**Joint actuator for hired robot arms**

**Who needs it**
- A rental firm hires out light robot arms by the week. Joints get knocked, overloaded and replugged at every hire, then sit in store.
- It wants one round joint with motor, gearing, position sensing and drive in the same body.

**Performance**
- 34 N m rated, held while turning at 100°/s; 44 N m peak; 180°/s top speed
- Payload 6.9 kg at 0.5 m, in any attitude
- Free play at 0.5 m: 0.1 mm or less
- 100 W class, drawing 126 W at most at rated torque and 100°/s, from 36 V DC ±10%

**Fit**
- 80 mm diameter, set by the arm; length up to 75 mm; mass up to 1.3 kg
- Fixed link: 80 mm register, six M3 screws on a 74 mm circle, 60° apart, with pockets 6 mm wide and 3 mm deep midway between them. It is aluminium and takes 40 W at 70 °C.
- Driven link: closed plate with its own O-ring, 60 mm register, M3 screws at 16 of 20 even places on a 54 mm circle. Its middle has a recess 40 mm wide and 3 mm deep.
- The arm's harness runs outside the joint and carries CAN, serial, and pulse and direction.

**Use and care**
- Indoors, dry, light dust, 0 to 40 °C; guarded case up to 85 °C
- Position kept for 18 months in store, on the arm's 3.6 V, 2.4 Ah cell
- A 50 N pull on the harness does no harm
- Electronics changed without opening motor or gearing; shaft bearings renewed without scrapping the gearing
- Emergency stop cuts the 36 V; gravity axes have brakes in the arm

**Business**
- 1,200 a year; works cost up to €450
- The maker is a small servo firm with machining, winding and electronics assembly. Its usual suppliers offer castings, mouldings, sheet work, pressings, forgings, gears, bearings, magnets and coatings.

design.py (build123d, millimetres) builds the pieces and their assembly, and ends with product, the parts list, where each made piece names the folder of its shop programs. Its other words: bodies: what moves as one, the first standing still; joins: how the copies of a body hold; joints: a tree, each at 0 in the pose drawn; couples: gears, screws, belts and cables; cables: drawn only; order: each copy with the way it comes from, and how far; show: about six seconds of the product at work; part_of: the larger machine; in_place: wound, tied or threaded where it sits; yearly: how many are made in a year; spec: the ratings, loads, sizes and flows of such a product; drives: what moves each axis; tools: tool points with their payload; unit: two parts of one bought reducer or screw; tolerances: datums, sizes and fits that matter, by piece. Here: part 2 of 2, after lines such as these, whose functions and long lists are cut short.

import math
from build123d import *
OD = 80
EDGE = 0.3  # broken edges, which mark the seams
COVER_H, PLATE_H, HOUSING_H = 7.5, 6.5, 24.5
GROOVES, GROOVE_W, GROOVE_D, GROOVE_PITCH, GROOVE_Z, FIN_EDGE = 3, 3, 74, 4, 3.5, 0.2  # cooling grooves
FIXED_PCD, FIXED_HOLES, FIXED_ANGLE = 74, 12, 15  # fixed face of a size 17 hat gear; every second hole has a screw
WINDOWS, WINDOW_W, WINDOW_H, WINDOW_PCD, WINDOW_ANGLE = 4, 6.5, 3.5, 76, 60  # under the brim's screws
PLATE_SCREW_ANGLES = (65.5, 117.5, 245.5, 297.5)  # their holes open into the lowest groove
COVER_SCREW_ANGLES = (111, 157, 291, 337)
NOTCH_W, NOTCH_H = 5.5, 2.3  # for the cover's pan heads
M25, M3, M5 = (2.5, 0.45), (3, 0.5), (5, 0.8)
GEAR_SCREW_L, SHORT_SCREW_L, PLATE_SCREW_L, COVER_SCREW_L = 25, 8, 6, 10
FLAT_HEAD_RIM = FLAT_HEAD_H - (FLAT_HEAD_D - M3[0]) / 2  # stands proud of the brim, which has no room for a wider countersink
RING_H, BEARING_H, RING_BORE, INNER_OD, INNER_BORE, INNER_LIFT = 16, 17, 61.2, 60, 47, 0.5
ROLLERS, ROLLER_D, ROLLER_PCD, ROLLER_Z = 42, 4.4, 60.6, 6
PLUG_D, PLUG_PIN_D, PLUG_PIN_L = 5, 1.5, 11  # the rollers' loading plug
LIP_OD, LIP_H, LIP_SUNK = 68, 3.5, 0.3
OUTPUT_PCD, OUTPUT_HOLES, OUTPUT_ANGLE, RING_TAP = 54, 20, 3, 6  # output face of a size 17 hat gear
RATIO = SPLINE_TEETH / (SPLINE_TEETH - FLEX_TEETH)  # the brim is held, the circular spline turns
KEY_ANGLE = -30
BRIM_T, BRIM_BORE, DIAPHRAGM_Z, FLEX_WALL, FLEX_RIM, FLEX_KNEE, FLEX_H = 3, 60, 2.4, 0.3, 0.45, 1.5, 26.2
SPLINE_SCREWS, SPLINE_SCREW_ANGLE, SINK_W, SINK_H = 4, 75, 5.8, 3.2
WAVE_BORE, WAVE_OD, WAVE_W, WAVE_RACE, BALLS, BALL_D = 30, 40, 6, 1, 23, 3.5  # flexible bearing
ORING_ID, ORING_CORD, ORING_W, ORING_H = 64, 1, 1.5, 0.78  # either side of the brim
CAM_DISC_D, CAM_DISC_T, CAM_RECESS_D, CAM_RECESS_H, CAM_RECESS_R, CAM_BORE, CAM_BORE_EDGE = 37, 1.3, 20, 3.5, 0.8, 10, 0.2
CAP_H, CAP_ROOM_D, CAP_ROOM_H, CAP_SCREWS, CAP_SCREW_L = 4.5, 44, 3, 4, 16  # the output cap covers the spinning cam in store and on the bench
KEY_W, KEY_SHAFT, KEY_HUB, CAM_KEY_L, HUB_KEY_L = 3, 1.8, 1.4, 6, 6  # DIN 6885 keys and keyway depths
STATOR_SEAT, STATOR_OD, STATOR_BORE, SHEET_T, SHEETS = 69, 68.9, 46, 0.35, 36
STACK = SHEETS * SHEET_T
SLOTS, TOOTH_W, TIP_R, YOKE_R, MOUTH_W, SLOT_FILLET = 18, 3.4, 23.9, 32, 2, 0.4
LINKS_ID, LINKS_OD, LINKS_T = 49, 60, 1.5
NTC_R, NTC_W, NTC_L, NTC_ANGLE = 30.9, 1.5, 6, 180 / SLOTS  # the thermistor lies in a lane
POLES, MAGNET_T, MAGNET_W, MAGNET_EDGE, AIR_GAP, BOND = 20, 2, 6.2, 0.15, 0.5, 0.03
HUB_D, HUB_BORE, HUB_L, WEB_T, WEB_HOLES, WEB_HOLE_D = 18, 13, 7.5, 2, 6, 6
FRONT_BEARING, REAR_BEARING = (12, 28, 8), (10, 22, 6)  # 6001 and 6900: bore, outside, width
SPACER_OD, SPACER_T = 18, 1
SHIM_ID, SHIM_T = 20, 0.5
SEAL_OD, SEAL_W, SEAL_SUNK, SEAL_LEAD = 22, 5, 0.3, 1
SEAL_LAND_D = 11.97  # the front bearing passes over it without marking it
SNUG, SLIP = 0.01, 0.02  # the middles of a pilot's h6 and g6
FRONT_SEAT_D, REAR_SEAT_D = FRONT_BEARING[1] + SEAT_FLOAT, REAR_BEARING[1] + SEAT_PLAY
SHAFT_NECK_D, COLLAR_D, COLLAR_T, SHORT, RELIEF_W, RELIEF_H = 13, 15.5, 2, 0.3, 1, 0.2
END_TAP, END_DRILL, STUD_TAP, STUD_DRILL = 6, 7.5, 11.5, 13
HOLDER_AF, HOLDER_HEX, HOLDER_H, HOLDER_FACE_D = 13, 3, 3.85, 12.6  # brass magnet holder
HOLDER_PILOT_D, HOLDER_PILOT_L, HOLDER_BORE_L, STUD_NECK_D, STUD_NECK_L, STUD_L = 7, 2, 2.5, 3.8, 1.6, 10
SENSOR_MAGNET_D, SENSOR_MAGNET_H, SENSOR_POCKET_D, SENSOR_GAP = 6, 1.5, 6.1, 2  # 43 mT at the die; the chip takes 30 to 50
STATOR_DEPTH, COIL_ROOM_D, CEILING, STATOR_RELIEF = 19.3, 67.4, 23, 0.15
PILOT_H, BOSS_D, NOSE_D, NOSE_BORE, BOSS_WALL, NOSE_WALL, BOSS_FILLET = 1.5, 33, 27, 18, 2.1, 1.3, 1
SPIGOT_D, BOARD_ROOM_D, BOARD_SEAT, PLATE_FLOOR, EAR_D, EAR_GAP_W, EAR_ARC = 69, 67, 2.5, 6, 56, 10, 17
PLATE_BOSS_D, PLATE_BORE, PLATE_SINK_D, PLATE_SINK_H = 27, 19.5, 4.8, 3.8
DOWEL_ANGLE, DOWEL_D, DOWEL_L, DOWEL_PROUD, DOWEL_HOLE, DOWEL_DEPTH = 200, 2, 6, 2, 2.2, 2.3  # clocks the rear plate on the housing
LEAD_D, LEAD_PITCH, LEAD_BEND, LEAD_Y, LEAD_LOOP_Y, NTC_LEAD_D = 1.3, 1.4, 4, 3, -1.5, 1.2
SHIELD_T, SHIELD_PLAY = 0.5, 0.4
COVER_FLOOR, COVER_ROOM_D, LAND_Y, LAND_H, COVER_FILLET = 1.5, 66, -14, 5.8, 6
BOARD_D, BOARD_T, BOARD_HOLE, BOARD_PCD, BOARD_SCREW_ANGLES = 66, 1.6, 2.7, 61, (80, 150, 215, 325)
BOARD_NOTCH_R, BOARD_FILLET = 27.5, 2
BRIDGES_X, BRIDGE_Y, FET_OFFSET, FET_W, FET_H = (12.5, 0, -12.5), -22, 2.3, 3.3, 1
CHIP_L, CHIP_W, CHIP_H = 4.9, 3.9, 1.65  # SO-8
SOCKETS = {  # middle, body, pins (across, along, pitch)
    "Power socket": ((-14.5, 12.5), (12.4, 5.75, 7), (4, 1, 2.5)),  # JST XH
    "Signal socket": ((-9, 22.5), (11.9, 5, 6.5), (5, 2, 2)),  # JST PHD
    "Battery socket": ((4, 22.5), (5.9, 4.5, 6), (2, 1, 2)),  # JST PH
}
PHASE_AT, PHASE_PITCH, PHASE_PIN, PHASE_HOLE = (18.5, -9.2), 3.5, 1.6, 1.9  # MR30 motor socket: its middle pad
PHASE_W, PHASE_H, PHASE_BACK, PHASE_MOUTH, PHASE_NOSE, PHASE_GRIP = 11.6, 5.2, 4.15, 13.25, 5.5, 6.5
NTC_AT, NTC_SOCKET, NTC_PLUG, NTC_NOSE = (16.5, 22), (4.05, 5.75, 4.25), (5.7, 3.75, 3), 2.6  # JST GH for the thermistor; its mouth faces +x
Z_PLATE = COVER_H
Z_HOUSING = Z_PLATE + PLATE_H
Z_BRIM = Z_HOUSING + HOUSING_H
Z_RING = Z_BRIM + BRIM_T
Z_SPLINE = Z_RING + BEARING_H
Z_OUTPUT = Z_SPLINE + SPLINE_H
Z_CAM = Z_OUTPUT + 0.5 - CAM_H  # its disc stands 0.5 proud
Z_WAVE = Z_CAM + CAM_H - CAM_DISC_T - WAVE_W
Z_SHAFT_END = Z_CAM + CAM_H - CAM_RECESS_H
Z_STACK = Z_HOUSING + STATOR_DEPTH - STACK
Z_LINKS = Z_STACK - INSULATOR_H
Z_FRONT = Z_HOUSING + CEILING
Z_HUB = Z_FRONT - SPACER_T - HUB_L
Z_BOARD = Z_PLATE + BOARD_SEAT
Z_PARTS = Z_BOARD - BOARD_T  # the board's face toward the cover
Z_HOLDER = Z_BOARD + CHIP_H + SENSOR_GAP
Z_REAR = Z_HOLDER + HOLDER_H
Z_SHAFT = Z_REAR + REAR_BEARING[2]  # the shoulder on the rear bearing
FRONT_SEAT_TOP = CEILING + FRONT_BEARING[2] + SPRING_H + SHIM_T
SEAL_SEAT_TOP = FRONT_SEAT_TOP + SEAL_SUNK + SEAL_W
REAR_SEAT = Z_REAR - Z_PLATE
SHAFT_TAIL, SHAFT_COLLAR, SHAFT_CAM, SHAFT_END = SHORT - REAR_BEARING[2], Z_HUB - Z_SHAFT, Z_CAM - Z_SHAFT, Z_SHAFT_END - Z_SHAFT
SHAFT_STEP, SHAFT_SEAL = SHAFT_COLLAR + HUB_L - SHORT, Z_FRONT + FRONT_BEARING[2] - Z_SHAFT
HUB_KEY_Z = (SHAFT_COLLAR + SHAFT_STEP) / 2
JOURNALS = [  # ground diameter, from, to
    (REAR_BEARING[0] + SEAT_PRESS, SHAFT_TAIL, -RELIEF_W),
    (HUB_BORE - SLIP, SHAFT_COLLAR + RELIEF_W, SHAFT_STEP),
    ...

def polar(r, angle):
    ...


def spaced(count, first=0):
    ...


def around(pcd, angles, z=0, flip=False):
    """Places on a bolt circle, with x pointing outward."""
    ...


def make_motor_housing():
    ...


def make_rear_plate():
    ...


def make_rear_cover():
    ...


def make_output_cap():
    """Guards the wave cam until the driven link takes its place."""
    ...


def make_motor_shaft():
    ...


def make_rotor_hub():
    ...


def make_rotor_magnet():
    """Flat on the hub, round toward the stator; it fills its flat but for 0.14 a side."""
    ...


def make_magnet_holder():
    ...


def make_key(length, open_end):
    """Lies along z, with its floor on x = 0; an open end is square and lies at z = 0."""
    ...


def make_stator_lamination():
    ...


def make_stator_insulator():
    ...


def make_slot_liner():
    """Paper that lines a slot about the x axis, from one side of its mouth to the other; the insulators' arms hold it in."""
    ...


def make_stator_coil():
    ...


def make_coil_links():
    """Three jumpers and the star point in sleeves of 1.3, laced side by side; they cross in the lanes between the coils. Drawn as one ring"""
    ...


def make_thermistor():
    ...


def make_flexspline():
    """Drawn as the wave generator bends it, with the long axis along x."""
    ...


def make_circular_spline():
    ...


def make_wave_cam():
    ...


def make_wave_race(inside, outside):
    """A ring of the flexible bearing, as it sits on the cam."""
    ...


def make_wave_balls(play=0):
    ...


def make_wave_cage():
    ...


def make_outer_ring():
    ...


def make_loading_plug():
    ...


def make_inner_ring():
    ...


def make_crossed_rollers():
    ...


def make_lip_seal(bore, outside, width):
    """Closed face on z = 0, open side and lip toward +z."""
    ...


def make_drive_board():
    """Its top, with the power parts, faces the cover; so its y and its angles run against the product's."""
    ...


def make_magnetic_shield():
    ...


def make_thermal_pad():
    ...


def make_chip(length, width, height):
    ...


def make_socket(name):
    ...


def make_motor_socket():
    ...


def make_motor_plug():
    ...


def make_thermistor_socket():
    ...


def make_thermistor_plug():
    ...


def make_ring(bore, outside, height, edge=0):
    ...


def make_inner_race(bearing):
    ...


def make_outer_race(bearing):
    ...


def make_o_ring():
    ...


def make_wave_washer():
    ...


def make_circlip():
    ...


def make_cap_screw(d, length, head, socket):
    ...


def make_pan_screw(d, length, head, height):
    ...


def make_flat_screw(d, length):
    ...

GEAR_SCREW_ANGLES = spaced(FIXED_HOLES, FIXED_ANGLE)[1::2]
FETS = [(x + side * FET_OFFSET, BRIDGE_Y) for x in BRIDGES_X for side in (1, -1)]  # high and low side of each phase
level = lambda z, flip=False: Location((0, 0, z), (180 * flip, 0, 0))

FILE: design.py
keyed = lambda z, x=0: Rot(0, 0, KEY_ANGLE) * Pos(x, 0, z)
on_board = lambda x, y: Location((x, y, Z_PARTS), (180, 0, 0))

if __name__ == "__main__":
    lamination, insulator, coil, magnet = make_stator_lamination(), make_stator_insulator(), make_stator_coil(), make_rotor_magnet()
    liner, o_ring, mosfet = make_slot_liner(), make_o_ring(), make_chip(FET_W, FET_W, FET_H)
    gear_screw, brim_screw = make_pan_screw(M3[0], GEAR_SCREW_L, 5, 2.1), make_flat_screw(M3[0], SHORT_SCREW_L)
    spline_screw, plate_screw = make_cap_screw(M3[0], SHORT_SCREW_L, 5.5, 2.5), make_cap_screw(M25[0], PLATE_SCREW_L, 4.5, 2)
    board_screw, cover_screw = make_pan_screw(M25[0], PLATE_SCREW_L, 5, 2.1), make_pan_screw(M25[0], COVER_SCREW_L, 5, 2.1)
    cap_screw = make_cap_screw(M3[0], CAP_SCREW_L, 5.5, 2.5)
    assembly = Compound(children=[
        level(Z_HOUSING) * make_motor_housing(),  # Motor housing-1
        level(Z_PLATE) * make_rear_plate(),  # Rear plate-1
        Pos(*polar(FIXED_PCD / 2, DOWEL_ANGLE), Z_HOUSING + DOWEL_PROUD - DOWEL_L) * make_ring(0, DOWEL_D, DOWEL_L, FIN_EDGE),  # Plate dowel-1
        level(0) * make_rear_cover(),  # Rear cover-1
        level(Z_OUTPUT) * make_output_cap(),  # Output cap-1
        *[level(Z_STACK + k * SHEET_T) * lamination for k in range(SHEETS)],  # Stator lamination
        *[place * liner for place in around(0, spaced(SLOTS, 180 / SLOTS), Z_STACK)],  # Slot liner
        level(Z_STACK + STACK) * insulator,  # Stator insulator-1
        level(Z_STACK, flip=True) * insulator,  # Stator insulator-2
        *[place * coil for place in around(0, spaced(SLOTS), Z_STACK + STACK / 2)],  # Stator coil
        level(Z_LINKS) * make_coil_links(),  # Coil links-1
        Rot(0, 0, NTC_ANGLE) * Pos(NTC_R, 0, Z_LINKS) * make_thermistor(),  # Winding thermistor-1
        keyed(Z_SHAFT) * make_motor_shaft(),  # Motor shaft-1
        keyed(Z_HUB) * make_rotor_hub(),  # Rotor hub-1
        keyed(Z_SHAFT + HUB_KEY_Z, HUB_BORE / 2 - KEY_SHAFT) * make_key(HUB_KEY_L, False),  # Rotor key-1
        *[place * magnet for place in around(0, spaced(POLES, KEY_ANGLE), Z_STACK)],  # Rotor magnet
        level(Z_FRONT - SPACER_T) * make_ring(FRONT_BEARING[0] + 0.1, SPACER_OD, SPACER_T),  # Spacer ring-1
        level(Z_FRONT) * make_inner_race(FRONT_BEARING),  # Front bearing inner ring-1
        level(Z_FRONT) * make_outer_race(FRONT_BEARING),  # Front bearing outer ring-1
        level(Z_FRONT + FRONT_BEARING[2]) * make_wave_washer(),  # Wave washer-1
        level(Z_HOUSING + FRONT_SEAT_TOP - SHIM_T) * make_ring(SHIM_ID, FRONT_BEARING[1] - 0.2, SHIM_T),  # Shim ring-1
        level(Z_HOUSING + SEAL_SEAT_TOP - SEAL_W) * make_lip_seal(SEAL_LAND_D, SEAL_OD, SEAL_W),  # Shaft seal-1
        level(Z_REAR) * make_inner_race(REAR_BEARING),  # Rear bearing inner ring-1
        level(Z_REAR) * make_outer_race(REAR_BEARING),  # Rear bearing outer ring-1
        level(Z_SHAFT) * make_circlip(),  # Bore circlip-1
        keyed(Z_HOLDER) * make_magnet_holder(),  # Magnet holder-1
        level(Z_HOLDER) * make_ring(0, SENSOR_MAGNET_D, SENSOR_MAGNET_H, 0.15),  # Encoder magnet-1
        keyed(Z_CAM) * make_wave_cam(),  # Wave cam-1
        keyed(Z_SHAFT_END, CAM_BORE / 2 - KEY_SHAFT) * make_key(CAM_KEY_L, True),  # Cam key-1
        keyed(Z_WAVE) * make_wave_race(WAVE_BORE, WAVE_BORE + 2 * WAVE_RACE),  # Wave generator inner race-1
        keyed(Z_WAVE) * make_wave_race(WAVE_OD - 2 * WAVE_RACE, WAVE_OD),  # Wave generator outer race-1
        keyed(Z_WAVE) * make_wave_balls(),  # Wave generator balls-1
        keyed(Z_WAVE) * make_wave_cage(),  # Wave generator cage-1
        keyed(Z_BRIM) * make_flexspline(),  # Flexspline-1
        level(Z_SPLINE) * make_circular_spline(),  # Circular spline-1
        level(Z_RING) * make_outer_ring(),  # Output bearing outer ring-1
        level(Z_RING) * make_inner_ring(),  # Output bearing inner ring-1
        level(Z_RING) * make_crossed_rollers(),  # Output bearing rollers-1
        level(Z_RING) * make_loading_plug(),  # Output bearing plug-1
        Pos(0, FIXED_PCD / 2, Z_RING) * make_ring(0, PLUG_PIN_D, PLUG_PIN_L),  # Output bearing plug pin-1
        level(Z_RING + RING_H - LIP_SUNK, flip=True) * make_lip_seal(INNER_OD, LIP_OD, LIP_H),  # Output lip seal-1
        level(Z_BRIM + ORING_H / 2) * o_ring,  # Brim O-ring-1
        level(Z_RING + ORING_H / 2) * o_ring,  # Brim O-ring-2
        level(Z_PLATE + PLATE_FLOOR - SHIELD_T) * make_magnetic_shield(),  # Magnetic shield-1
        level(Z_BOARD, flip=True) * make_drive_board(),  # Drive board-1
        level(Z_BOARD) * make_chip(CHIP_L, CHIP_W, CHIP_H),  # Encoder chip-1
        *[on_board(*at) * mosfet for at in FETS],  # MOSFET
        on_board(*SOCKETS["Power socket"][0]) * make_socket("Power socket"),  # Power socket-1
        on_board(*SOCKETS["Signal socket"][0]) * make_socket("Signal socket"),  # Signal socket-1
        on_board(*SOCKETS["Battery socket"][0]) * make_socket("Battery socket"),  # Battery socket-1
        on_board(*PHASE_AT) * make_motor_socket(),  # Motor socket-1
        on_board(*PHASE_AT) * make_motor_plug(),  # Motor plug-1
        on_board(*NTC_AT) * make_thermistor_socket(),  # Thermistor socket-1
        on_board(*NTC_AT) * make_thermistor_plug(),  # Thermistor plug-1
        Pos(0, BRIDGE_Y, LAND_H) * make_thermal_pad(),  # Thermal pad-1
        *[place * gear_screw for place in around(FIXED_PCD, GEAR_SCREW_ANGLES, Z_RING + RING_H)],  # Gear screw
        *[place * spline_screw for place in around(OUTPUT_PCD, spaced(SPLINE_SCREWS, SPLINE_SCREW_ANGLE), Z_OUTPUT - SINK_H)],  # Spline screw
        *[place * brim_screw for place in around(FIXED_PCD, spaced(WINDOWS, WINDOW_ANGLE), Z_BRIM - FLAT_HEAD_RIM, flip=True)],  # Brim screw
        *[place * plate_screw for place in around(FIXED_PCD, PLATE_SCREW_ANGLES, Z_PLATE + PLATE_SINK_H, flip=True)],  # Plate screw
        *[place * board_screw for place in around(BOARD_PCD, BOARD_SCREW_ANGLES, Z_PARTS, flip=True)],  # Board screw
        *[place * cover_screw for place in around(FIXED_PCD, COVER_SCREW_ANGLES, NOTCH_H, flip=True)],  # Cover screw
        *[place * cap_screw for place in around(OUTPUT_PCD, spaced(CAP_SCREWS, OUTPUT_ANGLE), Z_OUTPUT + CAP_H)],  # Cap screw
    ])


def copies(name, count):
    return [f"{name}-{k + 1}" for k in range(count)]


def male(thread, length, start=0):
    return [{"male": True, "d": thread[0], "pitch": thread[1], "from": [0, 0, start], "to": [0, 0, length]}]


def tapped(thread, pcd, angles, start, end):
    return [{"male": False, "d": thread[0], "pitch": thread[1], "from": [*polar(pcd / 2, a), start], "to": [*polar(pcd / 2, a), end]} for a in angles]


def bought(name, material, finish, grams, **more):
    return {"bought": name, "material": material, "finish": finish, "grams": grams, **more}


def put(names, way, travel):
    """A step of assembly along the axis: from above (1) or from below (-1)."""
    return {"put": [names] if isinstance(names, str) else names, "from": [0, 0, way], "travel": travel}


def fit(d, z, size, **more):
    """A toleranced diameter about the axis."""
    return {"at": [0, d / 2, z], "size": size, **more}


def cable(d, colour, *points):
    return {"d": d, "finish": colour + " plastic", "through": [["frame", list(at), list(way)] for at, way in points]}


def phase_lead(k, colour):
    """Down from the coil links, back in a service loop through the plate's slot and the board's notch, and round into the plug: 45 to 58 long, 11 more than plugging in takes."""
    pin, back, middle = PHASE_AT[0] + k * PHASE_PITCH, PHASE_AT[1] + PHASE_MOUTH + PHASE_GRIP, Z_PARTS - PHASE_H / 2
    start, lane = Z_LINKS - LINKS_T, PHASE_AT[0] + PHASE_PITCH + 2 * LEAD_BEND + (k - 1) * LEAD_D / 4
    root, loop = LINKS_OD / 2 + (k - 1.5) * LEAD_PITCH, BOARD_NOTCH_R + (k + 1.8) * LEAD_PITCH
    upper, stacked = start - LEAD_BEND, middle + (k - 1) * LEAD_PITCH
    lower = min(upper - 2 * LEAD_BEND, stacked)
    return cable(LEAD_D, colour, ((root, LEAD_Y, start), (0, 0, -1)), (((root + loop) / 2, LEAD_LOOP_Y, upper), (0.2, -1, 0)),
                 ((loop, LEAD_LOOP_Y - (upper - lower) / 2, (upper + lower) / 2), (0, 0, -1)), ((loop, LEAD_LOOP_Y, lower), (0, 1, 0)),
                 ((lane, back, stacked), (0, 1, 0)), (((lane + pin) / 2, back + (lane - pin) / 2, stacked), (-1, 0, 0)), ((pin, back, middle), (0, -1, 0)))


def thermistor_lead():
    """A twin lead: down through the same slot and notch, and along the cover's wall into its plug."""
    (x, y), level = polar(NTC_R, NTC_ANGLE), Z_PARTS - NTC_LEAD_D
    plug = NTC_AT[0] + NTC_PLUG[0] - NTC_NOSE, NTC_AT[1], Z_PARTS - NTC_SOCKET[2] / 2
    return cable(NTC_LEAD_D, "white", ((x, y, Z_LINKS), (0, 0, -1)), ((x, y, level + LEAD_BEND), (0, 0, -1)), ((x, y + LEAD_BEND, level), (0, 1, 0)),
                 ((*polar(NTC_R, 35), level), (*polar(1, 125), 0)), (plug, (-1, 0, 0)))


GEAR = "strain wave reducer, hat component set 17, 50 to 1, high torque, 44 N m peak"
ROLLER_BEARING = "crossed roller bearing SHF17, 47 x 80 x 17, dynamic 10.4 kN, static 14.2 kN"
GOLD = "#e09a32 anodised aluminium"
LAMINATIONS, COILS, MAGNETS = copies("Stator lamination", SHEETS), copies("Stator coil", SLOTS), copies("Rotor magnet", POLES)
WAVE_GENERATOR = ["Wave cam-1"] + [f"Wave generator {part}-1" for part in ("inner race", "outer race", "balls", "cage")]
OUTPUT_BEARING = [f"Output bearing {part}-1" for part in ("outer ring", "inner ring", "rollers", "plug", "plug pin")] + ["Output lip seal-1"]
POWER_PARTS = [*copies("MOSFET", len(FETS)), *[f"{name}-1" for name in SOCKETS], "Motor socket-1", "Thermistor socket-1"]

product = {
    "name": "Strain wave joint actuator",
    "yearly": 1200,
    "part_of": "robot arm",
    "pieces": {
        "Motor housing": {"folder": "motor_housing", "material": "aluminium 6061-T6", "finish": GOLD},
        "Rear plate": {"folder": "rear_plate", "material": "aluminium 6061-T6", "finish": GOLD},
        "Rear cover": {"folder": "rear_cover", "material": "aluminium 6061-T6", "finish": GOLD},
        "Output cap": {"folder": "output_cap", "material": "aluminium 6061-T6", "finish": GOLD},
        "Motor shaft": {"folder": "motor_shaft", "material": "steel C45", "finish": "bright steel", "threads": tapped(M5, 0, [0], SHAFT_TAIL + HOLDER_BORE_L, SHAFT_TAIL + STUD_TAP)},
        "Rotor hub": {"folder": "rotor_hub", "material": "free-cutting steel 11SMnPb30", "finish": "blackened steel"},
        "Magnet holder": {"folder": "magnet_holder", "material": "brass C360", "finish": "brass",
                          "threads": male(M5, HOLDER_H + SHORT + STUD_L, HOLDER_H + SHORT + HOLDER_PILOT_L + STUD_NECK_L)},
        "Stator lamination": {"folder": "stator_lamination", "material": "electrical steel M270-35A", "finish": "grey steel"},
        "Stator insulator": {"folder": "stator_insulator", "material": "PA6-GF30 V0", "finish": "white plastic"},
        "Magnetic shield": {"folder": "magnetic_shield", "material": "steel DC01", "finish": "zinc steel"},
        "Thermal pad": {"folder": "thermal_pad", "material": "silicone", "finish": "#7fa6c9 rubber"},  # ceramic-filled gap pad, 3 W/m K
        "Drive board": {"folder": "drive_board", "material": "FR4", "finish": "green"},
        "Stator coil": bought("enamelled copper wire 0.67, class 180, wound as a motor coil of 27 turns", "copper", "copper", 3.6),
        "Coil links": bought("enamelled copper wire 0.67 in glass sleeving, jumpers and star point", "copper", "copper", 3.3),
        "Slot liner": bought("aramid slot insulation paper 0.2, class 180, cut and folded", "aramid paper", "#e8dcc0 plastic", 0.06),
        "Winding thermistor": bought("thermistor NTC 10k, to 200 C, sleeved, with PTFE leads", "glass", "black plastic", 0.03),
        "Rotor magnet": bought("neodymium loaf magnet N42SH, 6.2 x 2 x 12.6, radius 22.5", "neodymium", "nickel", 1.13),
        "Encoder magnet": bought("neodymium magnet N35SH 6 x 1.5, diametral", "neodymium", "nickel", 0.32),
        "Flexspline": bought(GEAR, "alloy steel 40CrNiMoA, 38 to 42 HRC", "bright steel", 62),
        "Circular spline": bought(GEAR, "ductile iron", "bright steel", 58),
        "Wave cam": bought(GEAR, "alloy steel 42CrMo4, hardened and ground", "bright steel", 45),
        "Wave generator inner race": bought(GEAR, "bearing steel", "bright steel", 4.2),
        "Wave generator outer race": bought(GEAR, "bearing steel", "bright steel", 5.3),
        "Wave generator balls": bought(GEAR, "bearing steel", "chrome", 4),
        "Wave generator cage": bought(GEAR, "polyamide", "#16404a plastic", 0.5),
        "Output bearing outer ring": bought(ROLLER_BEARING, "bearing steel", "ground steel", 208.5, threads=tapped(M3, FIXED_PCD, spaced(WINDOWS, WINDOW_ANGLE), 0, RING_TAP)),
        "Output bearing inner ring": bought(ROLLER_BEARING, "bearing steel", "ground steel", 121.5,
                                            threads=tapped(M3, OUTPUT_PCD, spaced(OUTPUT_HOLES, OUTPUT_ANGLE), BEARING_H, BEARING_H - RING_TAP)),
        "Output bearing rollers": bought(ROLLER_BEARING, "bearing steel", "chrome", 22),
        "Output bearing plug": bought(ROLLER_BEARING, "bearing steel", "ground steel", 1.1),
        "Output bearing plug pin": bought(ROLLER_BEARING, "bearing steel", "ground steel", 0.15),
        "Output lip seal": bought(ROLLER_BEARING, "rubber FKM", "#5e3229 rubber", 4.7),
        # Both ball bearings are bought with clearance C3, as they are pressed on k5 journals.
        "Front bearing inner ring": {"bought": "BEARING 6001", "clearance": "C3"},
        "Front bearing outer ring": {"bought": "BEARING 6001", "clearance": "C3"},
        "Rear bearing inner ring": {"bought": "BEARING 6900", "clearance": "C3"},
        "Rear bearing outer ring": {"bought": "BEARING 6900", "clearance": "C3"},
        "Wave washer": bought("wave spring washer for bearing 6001, 27.6 x 23 x 0.3, 40 N", "spring steel", "bright steel", 0.43, flexible=True),
        "Shim ring": bought("shim ring 20 x 28 x 0.5, steel, DIN 988", "steel strip, cold rolled", "steel", 1.2),
        "Spacer ring": bought("shim ring 12 x 18 x 1, steel, DIN 988", "steel strip, cold rolled", "steel", 1.1),
        "Bore circlip": bought("bore circlip DIN 472 22 x 1, groove 23 x 1.1", "spring steel", "blackened spring steel", 1, flexible=True),
        "Shaft seal": bought("rotary shaft seal 12 x 22 x 5, type A, nbr", "rubber", "black rubber", 3),
        "Brim O-ring": {"bought": "ORING 64x1"},
        "Plate dowel": {"bought": "ISO2338 2x6"},
        "Rotor key": bought("parallel key DIN6885 A 3 x 3 x 6, steel C45", "steel C45", "bright steel", 0.4),
        "Cam key": bought("parallel key DIN6885 AB 3 x 3 x 6, steel C45", "steel C45", "bright steel", 0.4),
        "Encoder chip": bought("magnetic absolute encoder TLE5012B, 15 bit, SO-8", "epoxy", "black plastic", 0.1),
        "MOSFET": bought("MOSFET CSD19537Q3, 100 V, 13 milliohm", "epoxy", "black plastic", 0.04),
        "Power socket": bought("socket of JST XH pattern, 4 pins, 2 x 3 A a pole, to 105 C", "polyamide", "white plastic", 0.4),
        "Signal socket": bought("socket of JST PHD pattern, 10 pins, to 105 C", "polyamide", "white plastic", 0.4),
        "Battery socket": bought("socket of JST PH pattern, 2 pins, to 105 C", "polyamide", "white plastic", 0.15),
        "Motor socket": bought("three-pole socket MR30PW-M, 15 A", "polyamide", "yellow plastic", 1.5),
        "Motor plug": bought("three-pole plug MR30-FB, 15 A", "polyamide", "yellow plastic", 1.3),
        "Thermistor socket": bought("side-entry socket of JST GH pattern, 2 pins, to 105 C", "polyamide", "white plastic", 0.1),
        "Thermistor plug": bought("plug of JST GH pattern, 2 pins, to 105 C", "polyamide", "white plastic", 0.05),
        "Gear screw": bought("pan head screw M3x25, cross recess, head 5, 10.9, thread lock", "steel", "blackened steel", 1.6, threads=male(M3, -GEAR_SCREW_L)),
        "Brim screw": bought("countersunk screw DIN 965 M3x8, thread lock", "steel", "blackened steel", 0.5, threads=male(M3, -SHORT_SCREW_L, -2)),
        "Spline screw": {"bought": "ISO4762 M3x8", "finish": "blackened steel"},
        "Plate screw": {"bought": "ISO4762 M2.5x6", "finish": "blackened steel"},
        "Board screw": {"bought": "ISO7045 M2.5x6", "finish": "zinc steel"},
        "Cover screw": {"bought": "ISO7045 M2.5x10", "finish": "zinc steel"},
        "Cap screw": bought("socket head screw M3x16, nylon patch as thread lock", "steel", "blackened steel", 1.4, threads=male(M3, -CAP_SCREW_L)),
    },
    # One chain of registers centres the gear on the shaft: front seat and pilot of the housing (one chucking), the brim's bore and collar, the output bearing, the spline's pilot.
    "tolerances": {
        "Motor shaft": {
            "general": "ISO 2768-mK", "datums": [[0, COLLAR_D / 2 - EDGE, SHAFT_COLLAR], [0, JOURNALS[2][0] / 2, SHAFT_SEAL - FRONT_BEARING[2] / 2]],
            "features": [fit(d, (start + end) / 2, size, position=0.01, ra=0.4) for (d, start, end), size in zip(JOURNALS, ("js5", "js6", "js5", "js6", "js5"))]},
        "Motor housing": {
            "general": "ISO 2768-mK", "datums": [[0, FIXED_PCD / 2, HOUSING_H], [0, (BRIM_BORE - SNUG) / 2, HOUSING_H + PILOT_H / 2]],
            "features": [fit(BRIM_BORE - SNUG, HOUSING_H + PILOT_H / 2, "js6"), fit(FRONT_SEAT_D, CEILING + FRONT_BEARING[2] / 2, "JS6", position=0.015, ra=0.8),
                         fit(STATOR_SEAT, STATOR_DEPTH / 2, "H7", position=0.02), fit(SEAL_OD, SEAL_SEAT_TOP - SEAL_W / 2, "H8")]},
        "Rear plate": {
            "general": "ISO 2768-mK", "datums": [[0, FIXED_PCD / 2, PLATE_H], [0, (STATOR_SEAT - SLIP) / 2, PLATE_H + PILOT_H / 2]],
            "features": [fit(STATOR_SEAT - SLIP, PLATE_H + PILOT_H / 2, "js6"), fit(REAR_SEAT_D, REAR_SEAT + REAR_BEARING[2] / 2, "JS6", position=0.015, ra=0.8),
                         fit(SPIGOT_D - 2 * SLIP, -PILOT_H / 2, "js8")]},
        "Rear cover": {
            "general": "ISO 2768-mK", "datums": [[0, FIXED_PCD / 2, COVER_H], [0, SPIGOT_D / 2, COVER_H - PILOT_H / 2]],
            "features": [fit(SPIGOT_D, COVER_H - PILOT_H / 2, "H8")]},
        "Rotor hub": {
            "general": "ISO 2768-fK", "datums": [[0, (HUB_BORE + COLLAR_D) / 4, 0], [0, HUB_BORE / 2, HUB_L / 2]], "features": [fit(HUB_BORE, HUB_L / 2, "H7")]}},
    "bodies": {
        "frame": ["Motor housing-1"],
        "output": ["Circular spline-1", "Output bearing inner ring-1", *copies("Spline screw", SPLINE_SCREWS), "Output cap-1", *copies("Cap screw", CAP_SCREWS)],
        "rotor": ["Motor shaft-1", "Rotor hub-1", "Rotor key-1", *MAGNETS, "Spacer ring-1", "Front bearing inner ring-1", "Rear bearing inner ring-1",
                  "Magnet holder-1", "Encoder magnet-1", "Cam key-1", *WAVE_GENERATOR],
    },
    "joins": [
        *[[a, b, "glue"] for a, b in zip(LAMINATIONS, LAMINATIONS[1:])],  # bonding varnish
        *[[sheet, "Motor housing-1", "glue"] for sheet in LAMINATIONS[:-3]],  # the last three lie in the relief
        ["Stator insulator-1", LAMINATIONS[-1], "glue"], ["Stator insulator-2", LAMINATIONS[0], "glue"],
        *[[liner, LAMINATIONS[SHEETS // 2], "glue"] for liner in copies("Slot liner", SLOTS)],  # impregnating varnish
        ["Winding thermistor-1", COILS[0], "glue"], ["Plate dowel-1", "Rear plate-1", "press"],
        *[[coil, "Stator insulator-1", "tie"] for coil in COILS],
        *[["Coil links-1", coil, "solder"] for coil in COILS],
        *[[magnet, "Rotor hub-1", "glue"] for magnet in MAGNETS],
        ["Front bearing inner ring-1", "Motor shaft-1", "press"], ["Rear bearing inner ring-1", "Motor shaft-1", "press"],
        ["Encoder magnet-1", "Magnet holder-1", "glue"],
        ["Magnet holder-1", "Motor shaft-1", "glue"],  # thread lock, medium strength
        *[[screw, "Output bearing inner ring-1", "glue"] for screw in copies("Spline screw", SPLINE_SCREWS)],  # thread lock
        *[[screw, "Motor housing-1", "glue"] for screw in copies("Plate screw", len(PLATE_SCREW_ANGLES))],  # thread lock
        *[[screw, "Rear plate-1", "glue"] for screw in copies("Board screw", len(BOARD_SCREW_ANGLES)) + copies("Cover screw", len(COVER_SCREW_ANGLES))],  # thread lock, low strength
        ["Rotor hub-1", "Motor shaft-1", "glue"],  # retaining compound; the key carries the torque
        # Retaining compound of medium strength, 1.4 kN against 80 N of thrust. With the rear plate unscrewed, a press on the shaft's end frees cam, gear, seal and bearings.
        *[[part, "Motor shaft-1", "glue"] for part in ("Wave cam-1", "Cam key-1")],
        ["Shaft seal-1", "Motor housing-1", "press"],  # by its rubber jacket, drawn as fitted
        ["Magnetic shield-1", "Rear plate-1", "glue"], ["Thermal pad-1", "Rear cover-1", "glue"],
        *[[part, "Drive board-1", "solder"] for part in ["Encoder chip-1", *POWER_PARTS]],
        ["Motor plug-1", "Motor socket-1", "press"],  # it holds by the friction of its contacts, and comes off by hand
        ["Thermistor plug-1", "Thermistor socket-1", "press"],
    ],
    "joints": [
        {"name": "output", "type": "hinge", "on": "frame", "moves": "output", "at": [0, 0, Z_RING + ROLLER_Z], "axis": [0, 0, 1]},
        {"name": "rotor", "type": "hinge", "on": "frame", "moves": "rotor", "at": [0, 0, Z_FRONT], "axis": [0, 0, 1]},
    ],
    # The outer race drives the circular spline through the flexspline's teeth
    "couples": [{"follows": "rotor", "drive": "output", "ratio": RATIO, "between": ["Wave generator outer race-1", "Circular spline-1"], "unit": True}],
    "drives": [{"joint": "output", "by": ["Stator coil-1", "Rotor magnet-1"], "rated": 34, "peak": 44, "speed": 180, "brake": False}],
    "tools": [{"on": "Circular spline-1", "at": [0, 0, Z_OUTPUT], "payload_kg": 6.9}],

    # Rails and leads
    #   36 V, 3.5 A at 34 N m and 1,000 rpm: outside supply -> power socket -> 6.3 A fuse -> clamp diode, bulk capacitors and the three half bridges.
    #     Six hybrid polymer capacitors of 63 V bear 4.8 A of ripple at 40 kHz; the bridges draw 2.7 A at rated torque and 3.5 A at peak.
    #     The supply takes the braking energy. If it doesn't, a comparator shorts the windings at 42 V within 10 microseconds, below the clamp diode's 44 V.
    #     The robot's emergency stop cuts this supply. There is no brake: the shorted windings slow a load but don't hold it, and an axis under gravity needs a brake in the arm.
    #   12 V, 0.1 A: step-down converter on the board -> gate drivers and, through a diode, the 3.3 V regulator.
    #   3.3 V, 80 mA: the controller and two turn latches, and behind a switch the encoder chip, current amplifiers, CAN transceiver and optocouplers.
    #     Without 36 V that switch stays open. An outside cell of 3.6 V on the battery socket feeds the regulator through a 0.25 A fuse and a silicon diode;
    #     the latches beside the encoder's magnet wake the controller each quarter turn. That takes 0.1 mA, down to a cell of 3.3 V: over two years from 2.4 Ah.
    #   Motor, 4.4 A rms rated and 5.8 A at peak torque: half bridges -> motor socket -> motor plug -> three PTFE leads of 0.5 mm2 -> coil links -> six coils a phase, in star.
    #     0.34 ohm and 0.5 mH a phase, 0.2 N m an ampere rms, gear 75% efficient: hot, 34 N m needs 23 V at 1,000 rpm and 32 V at 1,530.
    #   Winding thermistor: twin lead -> thermistor plug -> thermistor socket -> controller, which at 105 C has the arm's brake set over CAN
    #     and then takes the current back. It stops at 120 C. With the lead open
    #     it calls the brake too, and stops once that is confirmed or after 5 s.
    #   Encoder: on the board, under the shaft's magnet; no cable. CAN, serial, pulse and direction: signal socket; the last joint's plug links in the end resistor.
    # Heat at 34 N m and 1,000 rpm, hot: copper 26 W, iron and board 5 W, gear 23 W. The rating is for a joint on aluminium links that take 40 W at 70 C
    #   (a plate of 300 x 300); the case sheds the other 15 W at 85 C. Bare, it runs so for a quarter of the time, and the thermistors hold it to that.
    "cables": [*[phase_lead(k, colour) for k, colour in ((-1, "blue"), (0, "yellow"), (1, "red"))], thermistor_lead()],
    "order": [
        {"group": "stator", "steps": [
            {"put": LAMINATIONS[:1]}, *[put(sheet, 1, 5) for sheet in LAMINATIONS[1:]],
            put("Stator insulator-2", -1, 10), *[put(liner, 1, 15) for liner in copies("Slot liner", SLOTS)], put("Stator insulator-1", 1, 10),
            *[{"put": [coil], "in_place": "wound"} for coil in COILS], put("Winding thermistor-1", -1, 10), put("Coil links-1", -1, 10)]},
        {"group": "rotor", "steps": [
            {"put": ["Motor shaft-1"]},
            {"put": ["Rotor key-1"], "from": [*polar(1, KEY_ANGLE), 0], "travel": 10},
            put("Rotor hub-1", 1, 50),
            *[{"put": [magnet], "from": [*polar(1, angle), 0], "travel": 10} for magnet, angle in zip(MAGNETS, spaced(POLES, KEY_ANGLE))],
            put("Spacer ring-1", 1, 35), put(["Front bearing inner ring-1", "Front bearing outer ring-1"], 1, 35)]},
        {"group": "rear end", "steps": [
            {"put": ["Rear plate-1"]}, put("Plate dowel-1", 1, 10),
            put(["Rear bearing inner ring-1", "Rear bearing outer ring-1"], 1, 15), put("Bore circlip-1", 1, 10),
            put("@rotor", 1, 20), put("Magnet holder-1", -1, 25), put("Encoder magnet-1", -1, 15)]},
        {"group": "gear", "steps": [
            {"put": OUTPUT_BEARING},
            put("Circular spline-1", 1, 15), put(copies("Spline screw", SPLINE_SCREWS), 1, 15),
            put("Brim O-ring-2", -1, 10), put("Flexspline-1", -1, 30), put(copies("Brim screw", WINDOWS), -1, 15), put("Brim O-ring-1", -1, 10)]},
        {"group": "board", "steps": [{"put": ["Drive board-1"]}, put("Encoder chip-1", 1, 10), put(POWER_PARTS, -1, 10)]},
        {"group": "cover", "steps": [{"put": ["Rear cover-1"]}, put("Thermal pad-1", 1, 10)]},
        {"put": ["Motor housing-1"]},
        put("Shaft seal-1", -1, 45), put("@stator", -1, 25), put("Shim ring-1", -1, 40), put("Wave washer-1", -1, 40),
        # The rotor goes in on a guide rod that is screwed into the shaft's end and runs in a bush on the housing's nose; the plugs pass the plate's slot 30 mm before it is home.
        put("@rear end", -1, 55), put(copies("Plate screw", len(PLATE_SCREW_ANGLES)), -1, 15),
        put("@gear", 1, 30), put(copies("Gear screw", len(GEAR_SCREW_ANGLES)), 1, 35),
        put("Cam key-1", 1, 15), put(WAVE_GENERATOR, 1, 15),
        put("Output cap-1", 1, 15), put(copies("Cap screw", CAP_SCREWS), 1, 25),  # they come off again when the driven link goes on
        put("Magnetic shield-1", -1, 15), put("@board", -1, 15), put(copies("Board screw", len(BOARD_SCREW_ANGLES)), -1, 15),
        {"put": ["Motor plug-1"], "path": [[0, PHASE_NOSE + 1, 0], [0, 0, -15]]},  # it hangs on the stator's leads, and came through the rear plate's slot with them
        {"put": ["Thermistor plug-1"], "path": [[NTC_NOSE + 0.5, 0, 0], [0, 0, -15]]},
        put("@cover", -1, 15), put(copies("Cover screw", len(COVER_SCREW_ANGLES)), -1, 15),
    ],
    "show": [{"move": {"output": 90}, "seconds": 1.5}, {"move": {"output": -180}, "seconds": 2.5}, {"move": {"output": 0}, "seconds": 2}],
    "spec": {"size": [OD, OD, Z_OUTPUT + CAP_H + M3[0]], "grams": 1140, "volts": 36, "watts": 126, "ambient": 40, "celsius": [0, 85], "rpm": 1500,
             "mates": [["Output bearing inner ring-1", "PCD 54"], ["Output bearing outer ring-1", "PCD 74"]],
             "loads": [{"joint": "output", "newton_metres": 44}]},
}
